We need a small shaft encoder for the people who build conveyors, packaging machines and lifts. It goes on the end of a machine shaft and tells a counter how far, how fast and which way the shaft turns. Their counters expect 600 pulses a turn on two channels, a quarter cycle apart to within 45 electrical degrees, plus one pulse a turn on a third. Plan on 50,000 a year, middle-priced: cost matters, but it has to last 20,000 running hours.

It must drop into brackets that are already out there: a 30 h7 pilot 5 mm long, and three M3 threads at 120° on a 40 mm circle. The coupling wants an 8 g6 solid shaft reaching 15 mm past the pilot, with a flat 10 mm long and 1 mm deep at the end. There's room for 55 mm across and 45 mm behind the bracket face, not counting the cable. Keep it under 160 g without cable. Couplings get fitted badly, so allow 80 N sideways at the middle of the flat and 20 N along the shaft either way, at up to 4,000 rpm. Light rollers drive it, so starting torque stays below 0.01 N m and rotor inertia below 30 g cm².

It often sits right beside a motor or brake, in dust but not water: IP50, 0 to 60 °C. Supply is 12 to 24 V DC with spikes on it. Some counters want the signal pulled up and others pulled down, and a shorted output shouldn't kill it. The 2 m cable will get tugged, so it must hold 25 N. We're a sensor maker with our own machining and electronics assembly, but we have no etching line.

The designer's answer:

**What the brief comes down to**

600 pulses at 4,000 rpm is 600 × 4,000 / 60 = 40 kHz. The hard part is holding a fine pattern steady on a shaft that is pushed sideways with 80 N. Heights below run rearward from the face that meets the bracket, in mm.

**Reading 600 lines beside a brake**

1. **Optical, not magnetic.** A magnet and a sensor chip would need fewer pieces, but stray field from a motor or brake adds to the signal, and shielding takes back the saving. Light ignores the field.

2. **A stainless foil disc, 37 across and 0.1 thick.** At the track's middle radius of 17.1 the pitch is 2π × 17.1 / 600 = 0.179, so slits of 0.09 leave equal webs. A disc with its track at 12 would need slits of 0.063, much narrower than the foil is thick. Glass carries finer lines, but it is brittle and its pattern needs the etching we lack. The slits are laser cut.

3. **A mask 0.15 from the disc.** Light 5° off the axis shifts 0.013 across that gap. Across 1 mm it would shift 0.087, half a cycle, and the signal would wash out. Four gratings of three slits give A, B and their inverses. They share one radius and the pairs are nested about nearly the same middle, so a skewed mask disturbs the quarter cycle little. A fifth window reads the index slit.

4. **The holder aligns the optics, not the board.** The LED shines rearward through mask and disc onto a photodiode chip 0.4 behind the disc. A mask on the board would add board, solder and screw errors to the gap. One moulded holder, pegged to the body, carries both LED and mask.

**A spindle without play**

5. **Two 608 bearings, 11.5 between centres.** The side load acts 14 ahead of the front bearing's centre. The rear bearing sees 80 × 14 / 11.5 = 97 N and the front one 177 N. With 20 N along the shaft and 22 N of preload, the front bearing's equivalent load is about 0.56 × 177 + 2 × 42 = 183 N. At a rating of about 3.3 kN, life is (3,300 / 183)³ = 5,900 million turns, or 24,000 h at 4,000 rpm. Bearings of 8 × 16 × 5, rated at most about 1.6 kN, would last only about 3,000 h at the same centres. Non-contact seals avoid the drag of rubbing lips.

6. **Preload, then bond.** A step in the bore separates the bearings. A wave washer pushes the rear outer ring back with 22 N while retaining compound cures on three of the four rings; the fourth, the rear inner ring, is pressed on. A pull of 20 N would leave a bare spring only 2 N in hand. The bond covers about 440 mm², so it carries that pull at 0.05 MPa, where retaining compounds hold more than 5. A push goes through circlip and front bearing to the step.

7. **Shaft of stainless 303.** At the circlip groove, 7.6 across, the bending stress is 80 × 10.6 / 43 = 20 MPa. Even if the groove's sharp corners raise that fivefold, 100 is under half of the 240 or so that 303 bears in endless bending.

8. **A brass hub, 26 across, and a steel ring clamp the foil.** About 5.7 of foil is left free at the rim. Brass expands much as the foil does, so the disc stays flat. The hub weighs 20 g and gives ½ × 20 × 1.3² = 17 g cm²; ring, disc, shaft and the bearings' inner rings bring the rotor to 24.

9. **A shim sets the gap.** Bearing widths, machining and moulding add up to more than 0.15 can absorb. A shim picked from 0.3 to 0.7, in steps of 0.02, goes between the shaft's collar and the hub.

**Housing, earth and cable**

10. **Aluminium A380 body and cover.** Together they hold some 23 cm³ of metal. Zinc would add about 90 g and break the mass limit. The body's posts carry the board at 22 and clear the disc's rim by about 0.5.

11. **A cover over a 7 mm spigot,** with 0.06 of play on the diameter and three countersunk screws whose heads sit flush. Its inside stays uncoated, so the cable's shield reaches the case metal to metal.

12. **The cable is held by a brass crimp ring,** screwed to two bosses in the cover. Pull, push and twist never reach the plug. A grommet only seals: its wall is squeezed from 2 to 1.5.

13. **Electronics.** Comparators square the signals, and a push-pull driver with current limit serves both kinds of counter. A clamp and a series diode guard the supply.

**Making**

- Body: die cast; pilot, face and both bearing seats finished in one chucking, so they run true to each other.
- Cover: die cast with a slide for the label recess, mouth bored, coated black outside.
- Shaft: turned; end, journal and tail ground together; then the flat is milled.
- Hub: turned, with seat, neck and bore in one chucking.
- Disc and mask: laser cut from levelled foil and electropolished.
- Retainer: blanked in a compound die, bore reamed.
- Crimp ring: blanked, drawn and pierced from strip.
- Emitter holder: moulded in black PBT-GF30, with draft and no undercut.
- Circuit board: FR4, 1.2 thick, components placed and reflowed.
- Labels: die cut polyester.
- Bought: bearings, wave washer, circlip, shims, screws, LED, photodiode chip, solder tag, grommet, cable, LED wires and plugs.

**Assembly**

1. Bond the front bearing against the step and lay in the wave washer. Press the rear bearing on the shaft.
2. Wet the seats, slide the spindle in by hand, fit the circlip and let the compound cure.
3. Glue the LED into the holder and the mask on top, with two wires soldered to the LED's leads, and screw the holder to the body.
4. Gauge from collar to mask, pick the shim, and press the hub on with the shaft's tip on an anvil, which spares the balls.
5. Lay on the disc and true its track as the spindle turns. The bore leaves 0.035 each way, which untrued would swing the count by a fifth of a cycle. Bond it and press on the retainer.
6. Screw on the board and plug in the LED.
7. Thread the cable through cover and grommet, crimp the ring outside the cover, fit plug and tag, and screw the ring in.
8. Plug in with the cover held off, spin, and trim the channels. Close, test and label.

**Check against the brief**

- Pilot, threads, shaft and flat: met, as given: 30 h7 by 5, three M3 on 40, 8 g6 reaching 15 past the pilot, flat 10 by 1.
- Room: met, 50 of 55 across and 38.8 of 45 behind the bracket face, grommet included.
- Mass: met, 143 g of 160 without cable.
- Inertia: met, 24 g cm² of 30.
- Shaft loads: met for strength, by the stresses above; how far the side load tilts the disc in its gap is to be tested.
- 20,000 h: met for the bearings' fatigue life at 24,000 h; grease and LED life to be tested.
- 600 pulses and index: met by the disc's pattern. 40 kHz: to be tested.
- Quarter cycle within 45°: to be tested; the estimate is 87 to 93° with a skewed and shifted mask.
- Starting torque, IP50 and the 25 N cable pull: to be tested. Cable length: met, 2 m.
- 0 to 60 °C: to be tested. The 10 mm plastic holder may grow 0.02 from room temperature to 60 °C and take part of the gap.
- Supply, both counter types and shorted output: to be tested. In a surge the driver is estimated to see 38 V against a limit of 40, which is thin: a stiffer clamp or a driver with a higher limit must go in before release.
- Cost: not costed. Laser cutting means 30 million disc slits a year, and picking shims, truing discs and trimming channels are hand work. Whether that fits a middle price stays open: cutting time and hand minutes must be costed, beside discs bought in ready etched.
- Weak spot: the cover's wall is only about 0.83 where the ends of the label recess cross the bored mouth. Recess and label must move 2 rearward, which clears the mouth and leaves over 1.1 under the recess.

design.py (build123d, millimetres) builds the pieces and their assembly, and ends with product, the parts list, where each made piece names the folder of its shop programs. Its other words: bodies: what moves as one, the first standing still; joins: how the copies of a body hold; joints: a tree, each at 0 in the pose drawn; after: joints that move first; flexible: thin and springy; cables: drawn only; order: each copy with the way it comes from, and how far; show: about six seconds of the product at work; stands: false if it is held, hung or bolted down; mounted: what a wall, door or bench holds; set: formed after fitting; along: threaded on before the wire is fixed; yearly: how many are made in a year; spec: the ratings, loads, sizes and flows of such a product; harnesses: wires and cables with their ends, holds and runs, cut to length; tolerances: datums, sizes and fits that matter, by piece.

FILE: design.py
"""Incremental rotary encoder: 50 mm body, 8 mm solid shaft, 600 pulses a turn, A, B and Z, 12 to 24 V."""
import math

from build123d import *

# In each piece z runs along the shaft toward the cable. Heights count from the flange's face, angles from the optics.

# Flange body
BODY_D, FLANGE_T, EDGE = 50, 3, 0.5
PILOT_D, PILOT_H, PILOT_EDGE = 29.99, 5, 1  # 30 h7, centres the encoder in its bracket
RELIEF_D, RELIEF_DEEP = 33.2, 0.2  # groove at the pilot's root
MOUNT_PCD, MOUNT_AT, MOUNT_SINK = 40, 60, 4
M3 = dict(d=3, pitch=0.5, thread=7, drill=8.5)  # ISO 261
M2 = dict(d=2, pitch=0.4, thread=4.8, drill=5.7)
SPIGOT_D, SPIGOT_BORE, SPIGOT_TOP = 47.54, 40, 10
BOSS_D, BOSS_TOP, STEP_D = 26, 14.5, 19  # a step in the bore spaces the bearings
SEAT_D = 22.02  # G7, a bonded slip fit for ISO 15 size 608
LUG_D, PAD_D, RIB_T, LAND_R = 6, 4.8, 2, 3
POST_PCD, POST_W, POST_T = 41.8, 7, 4.2
STOCK, DRAFT, CAST_R = 0.5, 2, 0.8  # of the casting

# Spindle: collar and circlip hold a bearing on each side of the step. Only the rear inner ring is pressed. The wave washer
# preloads the pair while retaining compound cures on the other three rings, so no play is left and no ball is pinched.
BEARING_D, BEARING_BORE, BEARING_W = 22, 8, 7
INNER_RING_D, SEAL_D, SEAL_BORE, SEAL_T, SEAL_SUNK = 11, 20, 11.1, 0.6, 0.2
LIP_D, LIP_GROOVE = 13, 0.15  # crease at the root of the seal's lip
FRONT_Z, REAR_Z = -4.5, 7  # the bearings' front faces
WAVE_D, WAVE_BORE, WAVE_T, WAVE_H = 21.6, 17.8, 0.25, 1  # 1.8 high when free, 22 N as fitted
STEP_Z, WAVE_Z, COLLAR_Z = FRONT_Z + BEARING_W, REAR_Z - WAVE_H, REAR_Z + BEARING_W
SHAFT_D, JOURNAL_D, TIP_Z = 7.99, 8.005, -20  # 8 g6 for coupling and front bearing, 8 k6 in the rear one
FLAT_L, FLAT_R, FLAT_AT = 10, 3, 130
GROOVE_D, GROOVE_W, CLIP_T, CLIP_AT = 7.6, 0.9, 0.8, 155  # DIN 471
CLIP_Z, JOURNAL_Z = FRONT_Z - CLIP_T, REAR_Z - EDGE
COLLAR_D, COLLAR_T, TAIL_D, TAIL_RELIEF_D = 10.5, 1, 6.02, 5.8  # the tail is pressed into the hub's 6 H7
GROUND_LIMITS = [-0.004, 0.005]  # on the diameters of end, journal and tail
COLLAR_TOP = COLLAR_Z + COLLAR_T

# Optics: the light passes mask, then disc. The hub is pressed home on collar and shim; the shim is picked by gauge to give the air gap.
SHIM_D, SHIM_BORE, SHIM_T = 12, 6.1, 0.5
HUB_D, HUB_BORE, HUB_L, NECK_D, NECK_L, HUB_EDGE = 26, 6, 4.5, 10.03, 1.3, 0.2
RETAINER_D, RETAINER_BORE, RETAINER_T = 25.5, 10, 1  # 10 H7, pressed on the neck to clamp the disc
PULSES, FOIL, AIR_GAP = 600, 0.1, 0.15
DISC_D, DISC_BORE = 37, 10.1  # the neck pilots it; the last 0.035 is trued on the running spindle
TRACK, SLIT_W = (16.3, 17.9), 0.09
INDEX, INDEX_W = (14.9, 16), 0.16
# Middle slit of each grating, in cycles. All lie on one radius and both pairs share their middle,
# so a skewed or shifted mask keeps the quarter cycle. A leads when the shaft turns clockwise.
GRATINGS, GRATING_SLITS, TRACK_MARGIN = {"A": 8.5, "B": 2.75, "not B": -2.75, "not A": -9}, 3, 0.2
GRATING, WINDOW = ((inner + TRACK_MARGIN, outer - TRACK_MARGIN) for inner, outer in (TRACK, INDEX))
OPTIC_R, CHIP_W, CHIP_H, CHIP_GAP = 16.8, 5, 1.5, 0.4
LED_D, LED_H, LED_RIM_D, LED_RIM_T, LED_Z = 4.7, 6.2, 5.4, 0.3, 13  # TO-18 can with lens
LEAD_D, LEAD_PITCH, LEAD_DOWN, LEAD_OUT, LEAD_UP = 0.45, 2.54, 2, 4.3, 5.8  # 11.4 of the leads' 12.7
HOLDER_Z, HOLDER_WALL, HOLDER_SPAN, HOLDER_IN, HOLDER_BORE, TUNNEL_W = 9.7, 1.5, 14.4, 3.5, 4.9, 6.4
CHANNEL_X, CHANNEL_W = 3.4, 4  # its wall keeps the LED's wires off the disc
PEG_D, PEG_HOLE, PEG_L, PEG_DRILL, PIN_L = 1.2, 1.25, 1.2, 2, 0.6
PEGS, PINS = [(4.4, 3.9), (4.4, -3.9)], [(3.2, 3.4), (4.4, -3.4)]  # pegs locate the holder; the pins take the mask one way only
MASK_IN, MASK_OUT, MASK_W, MASK_CLEAR = 3, 5.6, 9, 0.3
HUB_Z, TUNNEL_H = COLLAR_TOP + SHIM_T, LED_Z + LED_RIM_T - HOLDER_Z
DISC_Z = HUB_Z + HUB_L
TAIL_Z, MASK_Z = DISC_Z + NECK_L, DISC_Z - AIR_GAP - FOIL
HOLDER_H = MASK_Z - HOLDER_Z

# Circuit board
BOARD_D, BOARD_T = 45.2, 1.2
BOARD_Z = DISC_Z + FOIL + CHIP_GAP + CHIP_H
BOARD_TOP = BOARD_Z + BOARD_T
SCREW_L, SCREW_HOLE = 5, 2.2  # M2, for board, holder, crimp ring and cover

# Cover, labels and cable
LENGTH, END_WALL, CORNER = 37, 1.5, 2.5
COVER_BORE, MOUTH_D, MOUTH_L, OUTER_DRAFT, INNER_DRAFT = 47.1, 47.6, 7.5, 1, 0.8
SCREW_Z, SCREW_AT, SINK_D, SINK_HOLE = 6.3, 80, 4.4, 2.6  # for ISO 7046 M2
LABEL_T, RECESS = 0.1, 0.2
RATING_W, RATING_L, RATING_Z, RATING_AT, RATING_CORNER, RATING_MARGIN = 35, 18, 18.5, 138, 1.5, 0.5
WARNING_D, WARNING_Z, WARNING_AT = 22, 20, 220
CABLE_D, CABLE_R, CABLE_AT, CABLE_OUT = 5, 15, 150, 50  # the cable is 2 m long; only its start is drawn and listed
GROMMET_HOLE, GROMMET_BORE, GROMMET_D, GROMMET_LIP = 8, 4, 12, 1.8  # the cable squeezes its wall by a quarter
RING_BORE, RING_T, RING_L, RING_BEND = 5.2, 0.8, 4.5, 0.5  # a drawn eyelet
BRIM_D, EAR_D, EAR_SPAN, EAR_BOSS_D = 11, 5.4, 18, 5  # its ears are screwed to the cover against pull, push and twist
CRIMP_FLATS, CRIMP_BORE, CRIMP_L = 5.9, 4.2, 2.5  # hexagon, as crimped into the jacket
TAG_T, TAG_BEND, TAG_EYE, TAG_RISE, TAG_AT = 0.3, 3, 4.9, 45, 200
CRIMP_Z = LENGTH - END_WALL - GROMMET_LIP - RING_L

UP = (Align.CENTER, Align.CENTER, Align.MIN)
DOWN = (Align.CENTER, Align.CENTER, Align.MAX)


def lean(length, degrees=DRAFT):
    return length * math.tan(math.radians(degrees))


def polar(r, degrees, z=0):
    return (r * math.cos(math.radians(degrees)), r * math.sin(math.radians(degrees)), z)


def thirds(first):
    return [first + 120 * k for k in range(3)]


def circle_at(piece, r, z):
    return piece.edges().filter_by(GeomType.CIRCLE).sort_by_distance((r, 0, z))[0]


def cover_r(z):
    return BODY_D / 2 - lean(z - FLANGE_T, OUTER_DRAFT)


POSTS = [polar(POST_PCD / 2, a)[:2] for a in thirds(MOUNT_AT)]
PADS = [(OPTIC_R, side * HOLDER_SPAN / 2) for side in (1, -1)]
EARS = [(0, side * EAR_SPAN / 2) for side in (1, -1)]
INLET = Rot(Z=CABLE_AT - RATING_AT) * Pos(X=CABLE_R)  # the cable's axis in the cover


def tapped_hole(d, pitch, thread, drill):
    """A blind thread with its tap drill, from z = 0 downward."""
    core = (d - pitch) / 2
    with BuildPart() as hole:
        with BuildSketch(Plane.XZ):
            Polygon((0, 0), (0, -drill - lean(core, 31)), (core, -drill), (core, -thread), (d / 2, -thread), (d / 2, 0), align=None)
        revolve(axis=Axis.Z)
    return hole.part


def body_casting():
    """The flange body as it leaves the die."""
    nose, back, low, high = -PILOT_H - STOCK, FLANGE_T + STOCK, STEP_Z - STOCK, WAVE_Z + STOCK
    pilot, rim, spigot = (d / 2 + STOCK for d in (PILOT_D, BODY_D, SPIGOT_D))
    bore, step = BEARING_D / 2 - STOCK / 2, STEP_D / 2 - STOCK / 2
    root = BOSS_D / 2 + lean(BOSS_TOP - SPIGOT_TOP)
    with BuildPart() as casting:
        with BuildSketch(Plane.XZ) as section:
            Polygon((bore, nose), (pilot, nose), (pilot + lean(PILOT_H), -STOCK), (rim, -STOCK), (rim + lean(back + STOCK), back),
                    (spigot + lean(SPIGOT_TOP - back), back), (spigot, SPIGOT_TOP), (root, SPIGOT_TOP), (BOSS_D / 2, BOSS_TOP),
                    (bore, BOSS_TOP), (bore - lean(BOSS_TOP - high), high), (step - lean(high - low), high), (step, low),
                    (bore - lean(low - nose), low), align=None)
            fillet(section.vertices().sort_by_distance((pilot, -STOCK))[0], CAST_R)
        revolve(axis=Axis.Z)
        with BuildSketch(Plane.XY.offset(SPIGOT_TOP)) as pockets:  # they leave ribbed lugs for the mounting threads, and pads for the emitter holder
            Circle(SPIGOT_BORE / 2)
            Circle(root + CAST_R / 2, mode=Mode.SUBTRACT)
            with PolarLocations(MOUNT_PCD / 2, 3, MOUNT_AT):
                Circle(LUG_D / 2, mode=Mode.SUBTRACT)
                Rectangle(MOUNT_PCD / 2, RIB_T, mode=Mode.SUBTRACT)
            with Locations(*PADS):
                Circle(PAD_D / 2, mode=Mode.SUBTRACT)
            fillet(pockets.vertices(), 1.5 * CAST_R)
        extrude(amount=FLANGE_T - SPIGOT_TOP, taper=DRAFT, mode=Mode.SUBTRACT)
        fillet(casting.edges().filter_by_position(Axis.Z, FLANGE_T - 0.1, FLANGE_T + 0.1), CAST_R)
        with BuildSketch(Plane.XY.offset(SPIGOT_TOP)):  # posts for the board
            with PolarLocations(POST_PCD / 2, 3, MOUNT_AT):
                SlotOverall(POST_W, POST_T, rotation=90)
        extrude(amount=BOARD_Z + STOCK - SPIGOT_TOP, taper=DRAFT / 2)
    return casting.part


def make_flange_body():
    rim, pilot, seat = BODY_D / 2, PILOT_D / 2, SEAT_D / 2
    with BuildPart() as body:
        add(body_casting())
        with BuildSketch(Plane.XZ):  # the turned outline
            Polygon((seat, EDGE - PILOT_H), (seat + EDGE, -PILOT_H), (pilot - PILOT_EDGE, -PILOT_H), (pilot, PILOT_EDGE - PILOT_H),
                    (pilot, RELIEF_DEEP), (RELIEF_D / 2, RELIEF_DEEP), (RELIEF_D / 2, 0), (rim - EDGE, 0), (rim, EDGE), (rim, FLANGE_T),
                    (SPIGOT_D / 2, FLANGE_T), (SPIGOT_D / 2, SPIGOT_TOP - EDGE), (SPIGOT_D / 2 - EDGE, SPIGOT_TOP), (SPIGOT_D / 2 - EDGE, BOARD_Z),
                    (seat + EDGE, BOARD_Z), (seat + EDGE, BOSS_TOP), (seat, BOSS_TOP - EDGE), (seat, WAVE_Z), (STEP_D / 2, WAVE_Z),
                    (STEP_D / 2, STEP_Z), (seat, STEP_Z), align=None)
        revolve(axis=Axis.Z, mode=Mode.INTERSECT)
        with PolarLocations(MOUNT_PCD / 2, 3, MOUNT_AT):
            add(tapped_hole(**M3), rotation=(180, 0, 0), mode=Mode.SUBTRACT)
            Cone(MOUNT_SINK / 2, 0, MOUNT_SINK / 2, align=UP, mode=Mode.SUBTRACT)
        with BuildSketch(Plane.XY.offset(HOLDER_Z)), Locations((OPTIC_R - LAND_R, 0)):  # milled land for the emitter holder
            RectangleRounded(4 * LAND_R, HOLDER_SPAN + 2 * LAND_R, LAND_R, align=(Align.MIN, Align.CENTER))
        extrude(amount=SPIGOT_TOP - HOLDER_Z, mode=Mode.SUBTRACT)
        with Locations((OPTIC_R, 0, HOLDER_Z)), Locations(*PEGS):
            Cylinder(PEG_HOLE / 2, PEG_DRILL, align=DOWN, mode=Mode.SUBTRACT)
        with Locations(*[(*p, BOARD_Z) for p in POSTS], *[(*p, HOLDER_Z) for p in PADS]):
            add(tapped_hole(**M2), mode=Mode.SUBTRACT)
        with Locations((0, 0, SCREW_Z)), PolarLocations(SPIGOT_D / 2, 3, SCREW_AT):  # threads for the cover screws
            Cylinder(M2["d"] / 2, SCREW_L, rotation=(0, 90, 0), align=DOWN, mode=Mode.SUBTRACT)
            Cone(0, SINK_HOLE / 2, SINK_HOLE / 2, rotation=(0, 90, 0), align=DOWN, mode=Mode.SUBTRACT)
    return body.part


def make_shaft():
    end, journal, tail, groove, relief = SHAFT_D / 2, JOURNAL_D / 2, TAIL_D / 2, GROOVE_D / 2, TAIL_RELIEF_D / 2
    with BuildPart() as shaft:
        with BuildSketch(Plane.XZ):  # with a grinding relief on each side of the collar
            Polygon((0, TIP_Z), (end - EDGE, TIP_Z), (end, TIP_Z + EDGE), (end, CLIP_Z), (groove, CLIP_Z), (groove, CLIP_Z + GROOVE_W),
                    (end, CLIP_Z + GROOVE_W), (end, JOURNAL_Z), (journal, REAR_Z), (journal, COLLAR_Z - GROOVE_W), (groove, COLLAR_Z - GROOVE_W),
                    (groove, COLLAR_Z), (COLLAR_D / 2, COLLAR_Z), (COLLAR_D / 2, COLLAR_TOP), (relief, COLLAR_TOP), (relief, COLLAR_TOP + GROOVE_W),
                    (tail, COLLAR_TOP + GROOVE_W), (tail, TAIL_Z - EDGE), (tail - EDGE, TAIL_Z), (0, TAIL_Z), align=None)
        revolve(axis=Axis.Z)
        with Locations((FLAT_R, 0, TIP_Z)):  # flat for the coupling
            Box(SHAFT_D, SHAFT_D, FLAT_L, align=(Align.MIN, Align.CENTER, Align.MIN), mode=Mode.SUBTRACT)
    return shaft.part


def make_ring(outside, bore, length):
    with BuildPart() as ring:
        with BuildSketch():
            Circle(outside / 2)
            Circle(bore / 2, mode=Mode.SUBTRACT)
        extrude(amount=length)
    return ring.part


def make_disc_retainer():
    return make_ring(RETAINER_D, RETAINER_BORE, RETAINER_T)


def eyelet():
    """The crimp ring as drawn and pierced."""
    with BuildPart() as ring:
        with BuildSketch() as brim:
            Circle(BRIM_D / 2)
            SlotCenterToCenter(EAR_SPAN, EAR_D, rotation=90)
            fillet([v for v in brim.vertices() if 0.1 < abs(v.Y) < BRIM_D / 2], EAR_D / 2)
            with Locations(*EARS):
                Circle(SCREW_HOLE / 2, mode=Mode.SUBTRACT)
        extrude(amount=RING_T)
        Cylinder(RING_BORE / 2 + RING_T, RING_L, align=UP)
        fillet(circle_at(ring, RING_BORE / 2 + RING_T, RING_T), RING_BEND)
        Hole(RING_BORE / 2)
        fillet(circle_at(ring, RING_BORE / 2, 0), RING_BEND + RING_T)
    return ring.part


def make_crimp_ring():
    root, crimp = Plane.XY.offset(RING_T + RING_BEND), Plane.XY.offset(RING_L - CRIMP_L)
    with BuildPart() as ring:
        add(eyelet())
        split(bisect_by=root, keep=Keep.BOTTOM)
        for drawn, flats, mode in ((RING_BORE + 2 * RING_T, CRIMP_FLATS, Mode.ADD), (RING_BORE, CRIMP_BORE, Mode.SUBTRACT)):
            with BuildSketch(root):
                Circle(drawn / 2)
            with BuildSketch(crimp) as hexagon:
                RegularPolygon(flats / 2, 6, major_radius=False)
            loft(mode=mode)
            extrude(hexagon.sketch, amount=CRIMP_L, mode=mode)
    return ring.part


def make_disc_hub():
    with BuildPart() as hub:
        Cylinder(HUB_D / 2, HUB_L, align=UP)
        chamfer(hub.edges().filter_by(GeomType.CIRCLE), HUB_EDGE)
        Cylinder(NECK_D / 2, HUB_L + NECK_L, align=UP)
        chamfer(hub.edges().sort_by(Axis.Z)[-1], HUB_EDGE)
        Hole(HUB_BORE / 2)
        chamfer(circle_at(hub, HUB_BORE / 2, 0), HUB_EDGE)
    return hub.part


def make_code_disc():
    with BuildPart() as disc:
        with BuildSketch():
            Circle(DISC_D / 2)
            Circle(DISC_BORE / 2, mode=Mode.SUBTRACT)
            with PolarLocations(sum(TRACK) / 2, PULSES):
                Rectangle(TRACK[1] - TRACK[0], SLIT_W, mode=Mode.SUBTRACT)
            with Locations((sum(INDEX) / 2, 0)):
                Rectangle(INDEX[1] - INDEX[0], INDEX_W, mode=Mode.SUBTRACT)
        extrude(amount=FOIL)
    return disc.part


def mask_outline():
    """Clockwise from the inner edge; two ears lie beside the holder's channel."""
    half = [(-MASK_IN, MASK_W / 2), (MASK_OUT, MASK_W / 2), *[(x, CHANNEL_W / 2 + MASK_CLEAR) for x in (MASK_OUT, CHANNEL_X - MASK_CLEAR)]]
    return [(OPTIC_R + x, side * y) for side in (1, -1) for x, y in half[::side]]


def slit_angles(middle):
    return [(middle + k - GRATING_SLITS // 2) * 360 / PULSES for k in range(GRATING_SLITS)]


def make_mask():
    with BuildPart() as mask:
        with BuildSketch():
            Polygon(*reversed(mask_outline()), align=None)
            with Locations((OPTIC_R, 0)), Locations(*PINS):
                Circle(PEG_HOLE / 2, mode=Mode.SUBTRACT)
            with Locations(*[Rot(Z=a) for middle in GRATINGS.values() for a in slit_angles(middle)]), Locations((sum(GRATING) / 2, 0)):
                Rectangle(GRATING[1] - GRATING[0], SLIT_W, mode=Mode.SUBTRACT)
            with Locations((sum(WINDOW) / 2, 0)):
                Rectangle(WINDOW[1] - WINDOW[0], INDEX_W, mode=Mode.SUBTRACT)
        extrude(amount=FOIL)
    return mask.part


def holder_block():
    outer = LEAD_OUT + HOLDER_WALL
    with BuildPart() as block:
        with BuildSketch(), Locations(((outer - HOLDER_IN) / 2, 0)):
            RectangleRounded(outer + HOLDER_IN, TUNNEL_W + 2 * HOLDER_WALL, 0.8)
        extrude(amount=HOLDER_H, taper=1)
    return block.part


def holder_bore():
    with BuildPart() as bore:
        with BuildSketch(Plane.XY.offset(TUNNEL_H)):
            Circle(HOLDER_BORE / 2)
        extrude(amount=HOLDER_H - TUNNEL_H, taper=0.5)
    return bore.part


def make_emitter_holder():
    """A bridge on two feet, with the mask's seat on top. The LED goes in from below as far as its rim; its leads come up into the channel."""
    with BuildPart() as holder:
        with BuildSketch():
            SlotCenterToCenter(HOLDER_SPAN, PAD_D, rotation=90)
        extrude(amount=HOLDER_WALL, taper=1)
        add(holder_block())
        fillet(holder.edges().filter_by(Axis.X).filter_by_position(Axis.Z, HOLDER_WALL - 0.1, HOLDER_WALL + 0.1), HOLDER_WALL / 4)
        with BuildSketch(Plane.YZ) as tunnel:
            Trapezoid(TUNNEL_W, TUNNEL_H, 90 - DRAFT, align=(Align.CENTER, Align.MIN))
            fillet(tunnel.vertices().group_by(Axis.Y)[-1], HOLDER_WALL / 4)
        extrude(amount=HOLDER_SPAN, both=True, mode=Mode.SUBTRACT)
        add(holder_bore(), mode=Mode.SUBTRACT)
        with BuildSketch(Plane.XY.offset(TUNNEL_H + HOLDER_WALL)), Locations((CHANNEL_X, 0)):
            RectangleRounded(CHANNEL_W, CHANNEL_W, HOLDER_WALL / 4, align=(Align.MIN, Align.CENTER))
        extrude(amount=HOLDER_H, taper=-1, mode=Mode.SUBTRACT)
        with GridLocations(0, HOLDER_SPAN, 1, 2):
            Hole(SCREW_HOLE / 2)
        with Locations((LEAD_OUT, 0)), GridLocations(0, LEAD_PITCH, 1, 2):
            Hole(0.5)
        with Locations(*PEGS):
            Cylinder(PEG_D / 2, PEG_L, align=DOWN)
        with Locations((0, 0, HOLDER_H)), Locations(*PINS):
            Cylinder(PEG_D / 2, PIN_L, align=UP)
    return holder.part


def on_side(z):
    """Lays a cylinder of the cover's radius at height z against its drafted side, at +x."""
    return Pos(cover_r(z), 0, z) * Rot(Y=-OUTER_DRAFT) * Pos(-cover_r(z), 0, 0)


def skin(z, under, over):
    """The layer between two depths, counted outward from the cover's side."""
    with BuildPart() as layer, Locations(on_side(z)):
        Cylinder(cover_r(z) + over, LENGTH)
        Cylinder(cover_r(z) + under, LENGTH, mode=Mode.SUBTRACT)
    return layer.part


def chord(arc, z):
    return 2 * cover_r(z) * math.sin(arc / 2 / cover_r(z))


def recess_outline():
    with BuildSketch(Plane.YZ) as outline, Locations((0, RATING_Z)):
        Rectangle(chord(RATING_W + 2 * RATING_MARGIN, RATING_Z), RATING_L + 2 * RATING_MARGIN)
    return outline.sketch


def cover_casting():
    """The cover as it leaves the die, with its label recess toward +x."""
    rim, floor = FLANGE_T - 2 * STOCK, LENGTH - END_WALL
    with BuildPart() as recess:
        extrude(recess_outline(), amount=BODY_D)
        add(skin(RATING_Z, -RECESS, RECESS), mode=Mode.INTERSECT)
    with BuildPart() as casting:
        with BuildSketch(Plane.XZ) as section:
            Polygon((cover_r(rim), rim), (cover_r(LENGTH), LENGTH), (0, LENGTH), (0, floor),
                    *[(COVER_BORE / 2 - lean(z - FLANGE_T, INNER_DRAFT), z) for z in (floor, rim)], align=None)
            fillet(section.vertices().sort_by_distance((COVER_BORE / 2, floor))[0], CORNER - END_WALL)
            fillet(section.vertices().sort_by_distance((BODY_D / 2, LENGTH))[0], CORNER)
        revolve(axis=Axis.Z)
        add(recess.part, mode=Mode.SUBTRACT)
        with BuildSketch(Plane.XY.offset(floor)), Locations(INLET), Locations(*EARS):  # bosses for the crimp ring
            Circle(EAR_BOSS_D / 2)
        extrude(amount=CRIMP_Z + RING_T - floor, taper=1.5 * DRAFT)
        fillet(casting.edges(Select.LAST).group_by(Axis.Z)[-1], CAST_R)
        with Locations(INLET * Pos(Z=LENGTH)):
            Hole(GROMMET_HOLE / 2)
    return casting.part


def make_cover():
    with BuildPart() as cover:
        add(cover_casting())
        split(bisect_by=Plane.XY.offset(FLANGE_T))
        Cylinder(MOUTH_D / 2, FLANGE_T + MOUTH_L, align=UP, mode=Mode.SUBTRACT)
        with PolarLocations(cover_r(SCREW_Z), 3, SCREW_AT - RATING_AT), Locations(Location((0, 0, SCREW_Z), (0, 90, 0))):
            CounterSinkHole(SINK_HOLE / 2, SINK_D / 2, SCREW_L, 90)
        with Locations(INLET * Pos(Z=CRIMP_Z + RING_T)), Locations(*EARS):
            add(tapped_hole(**M2), rotation=(180, 0, 0), mode=Mode.SUBTRACT)
    return cover.part


def make_rating_label():
    middle = cover_r(RATING_Z) - RECESS + LABEL_T / 2
    wrap = math.degrees(RATING_W / middle)
    with BuildPart() as label:
        with BuildSketch(Plane.XZ.rotated((0, 0, -wrap / 2))), Locations((middle, 0)):
            Rectangle(LABEL_T, RATING_L)
        bent = revolve(axis=Axis.Z, revolution_arc=wrap, mode=Mode.PRIVATE)
        with Locations(on_side(RATING_Z)):
            add(bent)
        fillet(label.edges().sort_by(SortBy.LENGTH)[:4], RATING_CORNER)
    return label.part


def make_warning_label():
    circle = [polar(WARNING_D / 2, a) for a in range(0, 360, 15)]
    with BuildPart() as label:
        with BuildSketch(Plane.YZ):
            with BuildLine():  # a circle, wrapped round the cover
                Spline(*[(chord(2 * u, WARNING_Z) / 2, WARNING_Z + v) for u, v, _ in circle], periodic=True)
            make_face()
        extrude(amount=BODY_D)
        add(skin(WARNING_Z, 0, LABEL_T), mode=Mode.INTERSECT)
    return label.part


# Bought parts
def make_bearing_outer_ring():
    with BuildPart() as ring:
        add(make_ring(BEARING_D, SEAL_D, BEARING_W))
        chamfer(ring.edges().filter_by(GeomType.CIRCLE).group_by(SortBy.RADIUS)[-1], 0.3)
        with Locations((0, 0, SEAL_SUNK + SEAL_T)):  # balls and cage
            add(make_ring(SEAL_D, SEAL_BORE, BEARING_W - 2 * (SEAL_SUNK + SEAL_T)))
    return ring.part


def make_bearing_inner_ring():
    return make_ring(INNER_RING_D, BEARING_BORE, BEARING_W)


def make_bearing_seal():
    with BuildPart() as seal:
        add(make_ring(SEAL_D, SEAL_BORE, SEAL_T))
        with Locations((0, 0, 0), (0, 0, SEAL_T)):
            Torus(LIP_D / 2, LIP_GROOVE, mode=Mode.SUBTRACT)
    return seal.part


def make_wave_washer():
    rise = (WAVE_H - WAVE_T) / 2
    rims = [Edge.make_spline([polar(d / 2, a, rise + rise * math.cos(math.radians(3 * a))) for a in range(0, 360, 10)], periodic=True)
            for d in (WAVE_BORE, WAVE_D)]
    with BuildPart() as washer:
        extrude(Face.make_surface_from_curves(*rims), amount=WAVE_T, dir=(0, 0, 1))
    return washer.part


def make_circlip():
    inner, back, lug, lug_w, gap, eye = GROOVE_D / 2, 1.5, 3.2, 2.4, 1.8, 1.2
    with BuildPart() as clip:
        with BuildSketch() as flat:
            with Locations((-0.2 * back, 0)):
                Circle(inner + 0.8 * back)  # off centre: the ring thins toward its lugs
            Rectangle(inner + 2 * lug, gap + 2 * lug_w, align=(Align.MIN, Align.CENTER))
            Circle(inner + lug, mode=Mode.INTERSECT)
            Circle(inner, mode=Mode.SUBTRACT)
            Rectangle(inner + 2 * lug, gap, align=(Align.MIN, Align.CENTER), mode=Mode.SUBTRACT)
            fillet(flat.vertices(), 0.2)
            with Locations((inner + lug / 2, 0)), GridLocations(0, gap + lug_w, 1, 2):
                Circle(eye / 2, mode=Mode.SUBTRACT)
        extrude(amount=CLIP_T)
    return clip.part


def make_shim():
    return make_ring(SHIM_D, SHIM_BORE, SHIM_T)


def cross_recess():
    with BuildPart() as cross:
        with BuildSketch(Plane.XZ, Plane.YZ):
            Polygon((-1.1, 0), (-0.3, -1.1), (0.3, -1.1), (1.1, 0), align=None)
        extrude(amount=0.25, both=True)
    return cross.part


def make_pan_screw():
    head_d, head_h = 4, 1.6
    with BuildPart() as screw:
        Cylinder(head_d / 2, head_h, align=UP)
        fillet(screw.edges().sort_by(Axis.Z)[-1], 0.9)
        Cylinder(M2["d"] / 2, SCREW_L, align=DOWN)
        with Locations((0, 0, head_h)):
            add(cross_recess(), mode=Mode.SUBTRACT)
    return screw.part


def make_cover_screw():
    head_d = 3.8
    with BuildPart() as screw:
        Cone(0, SINK_D / 2, SINK_D / 2, align=DOWN)
        Cylinder(head_d / 2, SCREW_L, align=DOWN, mode=Mode.INTERSECT)
        Cylinder(M2["d"] / 2, SCREW_L, align=DOWN)
        add(cross_recess(), mode=Mode.SUBTRACT)
    return screw.part


def make_led():
    with BuildPart() as led:
        Cylinder(LED_D / 2, LED_H, align=UP)
        fillet(led.edges().sort_by(Axis.Z)[-1], 1.5)
        Cylinder(LED_RIM_D / 2, LED_RIM_T, align=UP)
        for y in (LEAD_PITCH / 2, -LEAD_PITCH / 2):  # the leads are bent up and cropped, as posts for two wires
            with BuildLine():
                FilletPolyline((0, y, 0), (0, y, -LEAD_DOWN), (LEAD_OUT, y, -LEAD_DOWN), (LEAD_OUT, y, LEAD_UP - LEAD_DOWN), radius=0.8)
            with BuildSketch(), Locations((0, y)):
                Circle(LEAD_D / 2)
            sweep()
    return led.part


def make_detector():
    with BuildPart() as chip:
        Box(CHIP_W, CHIP_W, CHIP_H, align=DOWN)
    return chip.part


def make_circuit_board():
    with BuildPart() as board:
        with BuildSketch():
            Circle(BOARD_D / 2)
            with PolarLocations(BOARD_D / 2, 3, MOUNT_AT):  # three radial notches centre it on its screws
                SlotCenterToCenter(BOARD_D - POST_PCD, SCREW_HOLE, mode=Mode.SUBTRACT)
            with Locations((OPTIC_R + CHANNEL_X, 0)):  # for the LED's wires
                RectangleRounded(CHANNEL_W, CHANNEL_W, 0.5, align=(Align.MIN, Align.CENTER), mode=Mode.SUBTRACT)
        extrude(amount=BOARD_T)
    return board.part


def make_shield_tag():
    ring_d, tail_w, eye = 4.2, 2.2, 1
    with BuildPart() as tag:
        with BuildSketch():
            Circle(ring_d / 2)
            Rectangle(TAG_BEND, tail_w, align=(Align.MIN, Align.CENTER))
            Circle(SCREW_HOLE / 2, mode=Mode.SUBTRACT)
        with BuildSketch(Location((TAG_BEND, 0, 0), (0, -TAG_RISE, 0))):
            Rectangle(TAG_EYE, tail_w, align=(Align.MIN, Align.CENTER))
            with Locations((TAG_EYE, 0)):
                Circle(tail_w / 2)
                Circle(eye / 2, mode=Mode.SUBTRACT)
        extrude(amount=TAG_T)
    return tag.part


def make_grommet():
    with BuildPart() as grommet:
        with Locations((0, 0, 0), (0, 0, -END_WALL - GROMMET_LIP)):
            Cylinder(GROMMET_D / 2, GROMMET_LIP, align=UP)
        fillet(grommet.edges().filter_by(GeomType.CIRCLE), 0.7)
        Cylinder(GROMMET_HOLE / 2, END_WALL, align=DOWN)
        Hole(GROMMET_BORE / 2)  # as moulded; the cable stretches it to its own size
    return grommet.part


POSE = Location((0, 0, BODY_D / 2), (-90, 0, 165))
ROTOR = POSE * Rot(Z=FLAT_AT)
RING = POSE * Rot(Z=RATING_AT) * INLET * Pos(Z=CRIMP_Z)
TAG = RING * Pos(*EARS[1], -TAG_T) * Rot(Z=TAG_AT)

if __name__ == "__main__":
    pan_screw, bearings = make_pan_screw(), [POSE * Pos(Z=z) for z in (FRONT_Z, REAR_Z)]
    assembly = Compound(children=[
        POSE * make_flange_body(),  # Flange body-1
        ROTOR * make_shaft(),  # Shaft-1
        *[seat * make_bearing_outer_ring() for seat in bearings],  # Bearing outer ring
        *[seat * make_bearing_inner_ring() for seat in bearings],  # Bearing inner ring
        *[seat * Pos(Z=z) * make_bearing_seal() for seat in bearings for z in (SEAL_SUNK, BEARING_W - SEAL_SUNK - SEAL_T)],  # Bearing seal
        POSE * Pos(Z=WAVE_Z) * make_wave_washer(),  # Wave washer-1
        POSE * Pos(Z=CLIP_Z) * Rot(Z=CLIP_AT) * make_circlip(),  # Circlip-1
        ROTOR * Pos(Z=COLLAR_TOP) * make_shim(),  # Shim-1
        ROTOR * Pos(Z=HUB_Z) * make_disc_hub(),  # Disc hub-1
        ROTOR * Pos(Z=DISC_Z) * make_code_disc(),  # Code disc-1
        ROTOR * Pos(Z=DISC_Z + FOIL) * make_disc_retainer(),  # Disc retainer-1
        POSE * Pos(OPTIC_R, 0, HOLDER_Z) * make_emitter_holder(),  # Emitter holder-1
        POSE * Pos(OPTIC_R, 0, LED_Z) * make_led(),  # Infrared LED-1
        *[POSE * Pos(*p, HOLDER_Z + HOLDER_WALL) * pan_screw for p in PADS],  # Holder screw
        POSE * Pos(Z=MASK_Z) * make_mask(),  # Mask-1
        POSE * Pos(OPTIC_R, 0, BOARD_Z) * make_detector(),  # Detector-1
        POSE * Pos(Z=BOARD_Z) * make_circuit_board(),  # Circuit board-1
        *[POSE * Pos(*p, BOARD_TOP) * pan_screw for p in POSTS],  # Board screw
        POSE * Rot(Z=RATING_AT) * make_cover(),  # Cover-1
        *[POSE * Rot(Z=a) * Pos(cover_r(SCREW_Z), 0, SCREW_Z) * Rot(Y=90) * make_cover_screw() for a in thirds(SCREW_AT)],  # Cover screw
        POSE * Pos(polar(CABLE_R, CABLE_AT, LENGTH)) * make_grommet(),  # Grommet-1
        RING * make_crimp_ring(),  # Crimp ring-1
        TAG * make_shield_tag(),  # Shield tag-1
        *[RING * Pos(*p, -lift) * Rot(X=180) * pan_screw for p, lift in zip(EARS, (0, TAG_T))],  # Ring screw
        POSE * Rot(Z=RATING_AT) * make_rating_label(),  # Rating label-1
        POSE * Rot(Z=WARNING_AT) * make_warning_label(),  # Warning label-1
    ])


def inside(x, y, z):
    return list((POSE * Pos(x, y, z)).position)


def place(r, degrees, z):
    return inside(*polar(r, degrees, z))


def outward(degrees):
    return list(Vector(place(1, degrees, 0)) - POSE.position)


def bearing(n):
    return [f"Bearing outer ring-{n}", f"Bearing inner ring-{n}", f"Bearing seal-{2 * n - 1}", f"Bearing seal-{2 * n}"]


def put(copies, way, travel):
    return {"put": copies, "from": way, "travel": travel}


BEARING = "ball bearing 608-2RZ C3, 8 x 22 x 7, non-contact seals, greased for life"
FRONT, REAR = [0, -1, 0], [0, 1, 0]
CORES = [("VIN", "brown", 0.08), ("GND", "blue", 0.13), ("OUT_A", "black", 0.03), ("OUT_B", "white", 0.03), ("OUT_Z", "orange", 0.03)]
TAG_TIP = TAG * Location((TAG_BEND, 0, 0), (0, -TAG_RISE, 0)) * Pos(TAG_EYE, -1, TAG_T / 2)
LED_LOOP = [(21, 1, 23), (20.5, 2, 28), (20, -2, 30.5), (20.5, -3.5, 26.5)]
SERVICE_LOOP = [(1, -9, 27), (9, -10, 30), (14, -2, 31), (12, 8, 31), (4, 8, 29), (-6, 6, 26.5)]
product = {
    "name": "Incremental rotary encoder, 50 mm, solid shaft 8 mm, 600 pulses",
    "yearly": 50000,
    "pieces": {
        "Flange body": {"folder": "flange_body", "material": "aluminium A380", "finish": "bright aluminium"},
        "Shaft": {"folder": "shaft", "material": "stainless steel 303", "finish": "stainless steel"},
        "Disc hub": {"folder": "disc_hub", "material": "brass C360", "finish": "brass"},  # expands much as the foil does, so the disc stays flat
        "Code disc": {"folder": "code_disc", "material": "stainless steel 304", "finish": "stainless steel"},
        "Disc retainer": {"folder": "disc_retainer", "material": "stainless steel 304", "finish": "stainless steel"},
        "Mask": {"folder": "mask", "material": "stainless steel 304", "finish": "stainless steel"},
        "Emitter holder": {"folder": "emitter_holder", "material": "PBT-GF30", "finish": "black plastic"},
        "Circuit board": {"folder": "circuit_board", "material": "FR4", "finish": "green plastic"},
        "Cover": {"folder": "cover", "material": "aluminium A380", "finish": "#222226 paint"},
        "Crimp ring": {"folder": "crimp_ring", "material": "brass C260", "finish": "brass", "set": True},
        "Rating label": {"folder": "rating_label", "material": "PET", "finish": "#c4c7ce plastic"},
        "Warning label": {"folder": "warning_label", "material": "PET", "finish": "#d8303a plastic"},
        "Bearing outer ring": {"bought": BEARING, "material": "bearing steel", "finish": "bright steel"},
        "Bearing inner ring": {"bought": BEARING, "material": "bearing steel", "finish": "bright steel"},
        "Bearing seal": {"bought": BEARING, "material": "rubber NBR", "finish": "#24121a rubber"},
        "Wave washer": {"bought": "wave spring washer for bearing 608, 21.6 x 17.8 x 0.25, 22 N", "material": "spring steel",
                        "finish": "bright steel", "grams": 0.23, "flexible": True},
        "Circlip": {"bought": "shaft circlip DIN 471 8 x 0.8, groove 7.6 x 0.9", "material": "spring steel",
                    "finish": "blackened spring steel", "grams": 0.24, "flexible": True},
        "Shim": {"bought": "precision shim ring 6 x 12 x 0.5, picked from 0.3 to 0.7 in steps of 0.02", "material": "steel", "finish": "steel", "grams": 0.33},
        "Holder screw": {"bought": "ISO7045 M2x5 with thread lock"},
        "Board screw": {"bought": "ISO7045 M2x5 with thread lock"},
        "Ring screw": {"bought": "ISO7045 M2x5 with thread lock"},
        "Cover screw": {"bought": "countersunk screw with cross recess, ISO 7046 M2 x 5, with thread lock", "material": "steel", "finish": "blackened steel",
                        "grams": 0.14, "threads": [{"male": True, "d": M2["d"], "pitch": M2["pitch"], "from": [0, 0, -1], "to": [0, 0, -SCREW_L]}]},
        "Infrared LED": {"bought": "infrared LED 850 nm 20 mA, TO-18 with collimating lens", "finish": "nickel", "grams": 0.3},
        # One cell lies behind each grating and one behind the index window, each 0.2 larger all round
        "Detector": {"bought": "photodiode array, five cells, common cathode, 5 x 5 x 1.5", "finish": "black plastic", "grams": 0.1},
        "Shield tag": {"bought": "solder tag M2, tail bent up 45 deg", "material": "brass, tinned", "finish": "tinned", "grams": 0.06},
        "Grommet": {"bought": "sealing grommet, bore 4, for an 8 mm hole in a 1.5 mm panel", "material": "rubber NBR", "finish": "black rubber",
                    "grams": 0.5, "flexible": True},
    },
    "bodies": {"housing": [],
               "rotor": ["Shaft-1", "Bearing inner ring-1", "Bearing inner ring-2", "Circlip-1", "Shim-1", "Disc hub-1", "Code disc-1", "Disc retainer-1"]},
    "joins": [
        ["Bearing outer ring-1", "Flange body-1", "glue"], ["Bearing outer ring-2", "Flange body-1", "glue"],
        ["Bearing inner ring-1", "Shaft-1", "glue"], ["Bearing inner ring-2", "Shaft-1", "press"], ["Circlip-1", "Shaft-1", "snap"],
        ["Disc hub-1", "Shaft-1", "press"], ["Code disc-1", "Disc hub-1", "glue"], ["Disc retainer-1", "Disc hub-1", "press"],
        ["Disc retainer-1", "Code disc-1", "glue"], ["Infrared LED-1", "Emitter holder-1", "glue"], ["Mask-1", "Emitter holder-1", "glue"],
        ["Detector-1", "Circuit board-1", "solder"],
        ["Grommet-1", "Cover-1", "snap"], ["Rating label-1", "Cover-1", "glue"], ["Warning label-1", "Cover-1", "glue"],
    ],
    "joints": [{"name": "shaft", "type": "hinge", "on": "housing", "moves": "rotor", "at": place(0, 0, STEP_Z), "axis": REAR}],
    "order": [
        {"put": ["Flange body-1"]}, put(bearing(1), FRONT, 20), put(["Wave washer-1"], REAR, 20),
        {"group": "spindle", "steps": [{"put": ["Shaft-1"]}, put(bearing(2), FRONT, 40)]},
        put(["@spindle"], REAR, 45), put(["Circlip-1"], FRONT, 20),  # the spindle slides in by hand, against the wave washer
        {"group": "emitter", "steps": [{"put": ["Emitter holder-1"]}, put(["Infrared LED-1"], FRONT, 20), put(["Mask-1"], REAR, 10)]},
        put(["@emitter"], REAR, 20), put(["Holder screw-1", "Holder screw-2"], REAR, 20),
        put(["Shim-1"], REAR, 15), put(["Disc hub-1"], REAR, 15),  # hub and retainer are pressed with the shaft's tip on an anvil, sparing the balls
        put(["Code disc-1"], REAR, 10), put(["Disc retainer-1"], REAR, 10),  # the track is trued as the spindle turns, then bonded and clamped
        {"group": "board", "steps": [{"put": ["Circuit board-1"]}, put(["Detector-1"], FRONT, 10)]},
        put(["@board"], REAR, 15), put(["Board screw-1", "Board screw-2", "Board screw-3"], REAR, 15),
        {"group": "cover", "steps": [{"put": ["Cover-1"]}, put(["Grommet-1"], REAR, 10),
                                     put(["Crimp ring-1"], FRONT, 40),  # crimped outside the cover, then drawn back with the cable
                                     put(["Shield tag-1"], FRONT, 40), put(["Ring screw-1", "Ring screw-2"], FRONT, 40)]},
        put(["@cover"], REAR, 40),  # the cores are long enough to plug in and trim with the cover held off
        *[put([f"Cover screw-{k + 1}"], outward(a), 10) for k, a in enumerate(thirds(SCREW_AT))],
        put(["Rating label-1"], outward(RATING_AT), 10), put(["Warning label-1"], outward(WARNING_AT), 10),
    ],
    "harnesses": [{
        "name": "Emitter wires", "after": "Infrared LED-1",
        "ends": {"led": {"on": "Infrared LED-1", "by": "solder", "at": inside(OPTIC_R + LEAD_OUT, 0, LED_Z - LEAD_DOWN + LEAD_UP), "out": REAR,
                         "row": outward(90), "pitch": LEAD_PITCH},
                 "plug": {"board": "Circuit board-1", "ref": "J2", "after": "Board screw-1"}},
        "runs": [["led", 26, *[inside(*p) for p in LED_LOOP], "plug"]],
        "wires": [["LED", "led.1", "plug.1", "AWG28 PTFE red", 0.02], ["GND", "led.2", "plug.2", "AWG28 PTFE black", 0.02]],
    }, {  # the cable is threaded through cover, grommet and ring before it gets its plug and tag
        "name": "Encoder cable", "after": "Ring screw-1",
        "ends": {"plug": {"board": "Circuit board-1", "ref": "J1", "fitted_in_place": True},
                 "earth": {"on": "Shield tag-1", "by": "solder", "at": list(TAG_TIP.position), "out": list(-TAG.y_axis.direction)},
                 "jacket": {"by": "strip", "at": place(CABLE_R, CABLE_AT, CRIMP_Z + RING_T), "along": REAR},
                 "counter": {"by": "open", "at": place(CABLE_R, CABLE_AT, LENGTH + CABLE_OUT), "out": FRONT}},
        "holds": {"crimp": {"by": "Crimp ring-1", "at": place(CABLE_R, CABLE_AT, CRIMP_Z + RING_L - CRIMP_L / 2), "along": REAR}},
        "runs": [["plug", 68, *[inside(*p) for p in SERVICE_LOOP], "jacket"], ["earth", 20, "jacket"],
                 ["jacket", 2, "crimp", LENGTH + CABLE_OUT - CRIMP_Z - RING_L + 0.1, "counter"]],
        # The wires are the cable's own cores and its sleeved screen, bared inside the cover
        "wires": [*[[net, f"plug.{pin}", f"jacket.{pin}", f"AWG24 {colour}", amps] for pin, (net, colour, amps) in enumerate(CORES, 1)],
                  ["SHIELD", "earth.1", "jacket.6", "AWG26 grey"]],
        "cables": [{"kind": "5x0.2 screened cable black", "d": CABLE_D, "from": "jacket", "to": "counter", "amps": 0.13}],
    }],
    "spec": {"size": [BODY_D, LENGTH + GROMMET_LIP - TIP_Z, BODY_D], "grams": 143, "volts": 24, "watts": 0.8, "ip": 50,  # without cable and output loads
             "mates": [["Flange body-1", "PCD 40"], ["Flange body-1", "M3"], ["Flange body-1", "pilot 30 h7"], ["Shaft-1", "shaft 8 g6 with flat"]],
             "loads": [{"on": "Shaft-1", "newtons": 98, "way": [0, 0, -1], "at": place(0, 0, TIP_Z + FLAT_L / 2)},
                       *[{"on": "Shaft-1", "newtons": 24.5, "way": way, "at": place(0, 0, TIP_Z)} for way in (FRONT, REAR)],
                       *[{"on": "Crimp ring-1", "newtons": 30, "way": way} for way in (FRONT, REAR)], {"joint": "shaft", "newton_metres": 0.007}]},
    "tolerances": {
        "Shaft": {"datums": [[SHAFT_D / 2, 0, COLLAR_TOP], [SHAFT_D / 2, 0, 0]],
                  "features": [{"at": [d / 2, 0, z], "size": GROUND_LIMITS}
                               for d, z in ((SHAFT_D, 0), (JOURNAL_D, REAR_Z + BEARING_W / 2), (TAIL_D, HUB_Z + HUB_L / 2))]},
        "Disc hub": {"datums": [[NECK_D / 2, 0, 0], [HUB_BORE / 2, 0, HUB_L / 2]],
                     "features": [{"at": [NECK_D / 2, 0, HUB_L + NECK_L / 2], "size": "js7"}]},
    },
    "show": [{"move": {"shaft": 720}, "seconds": 4, "steady": True}, {"move": {"shaft": 360}, "seconds": 2}],
    "stands": False,
    "mounted": ["Flange body-1"],
}
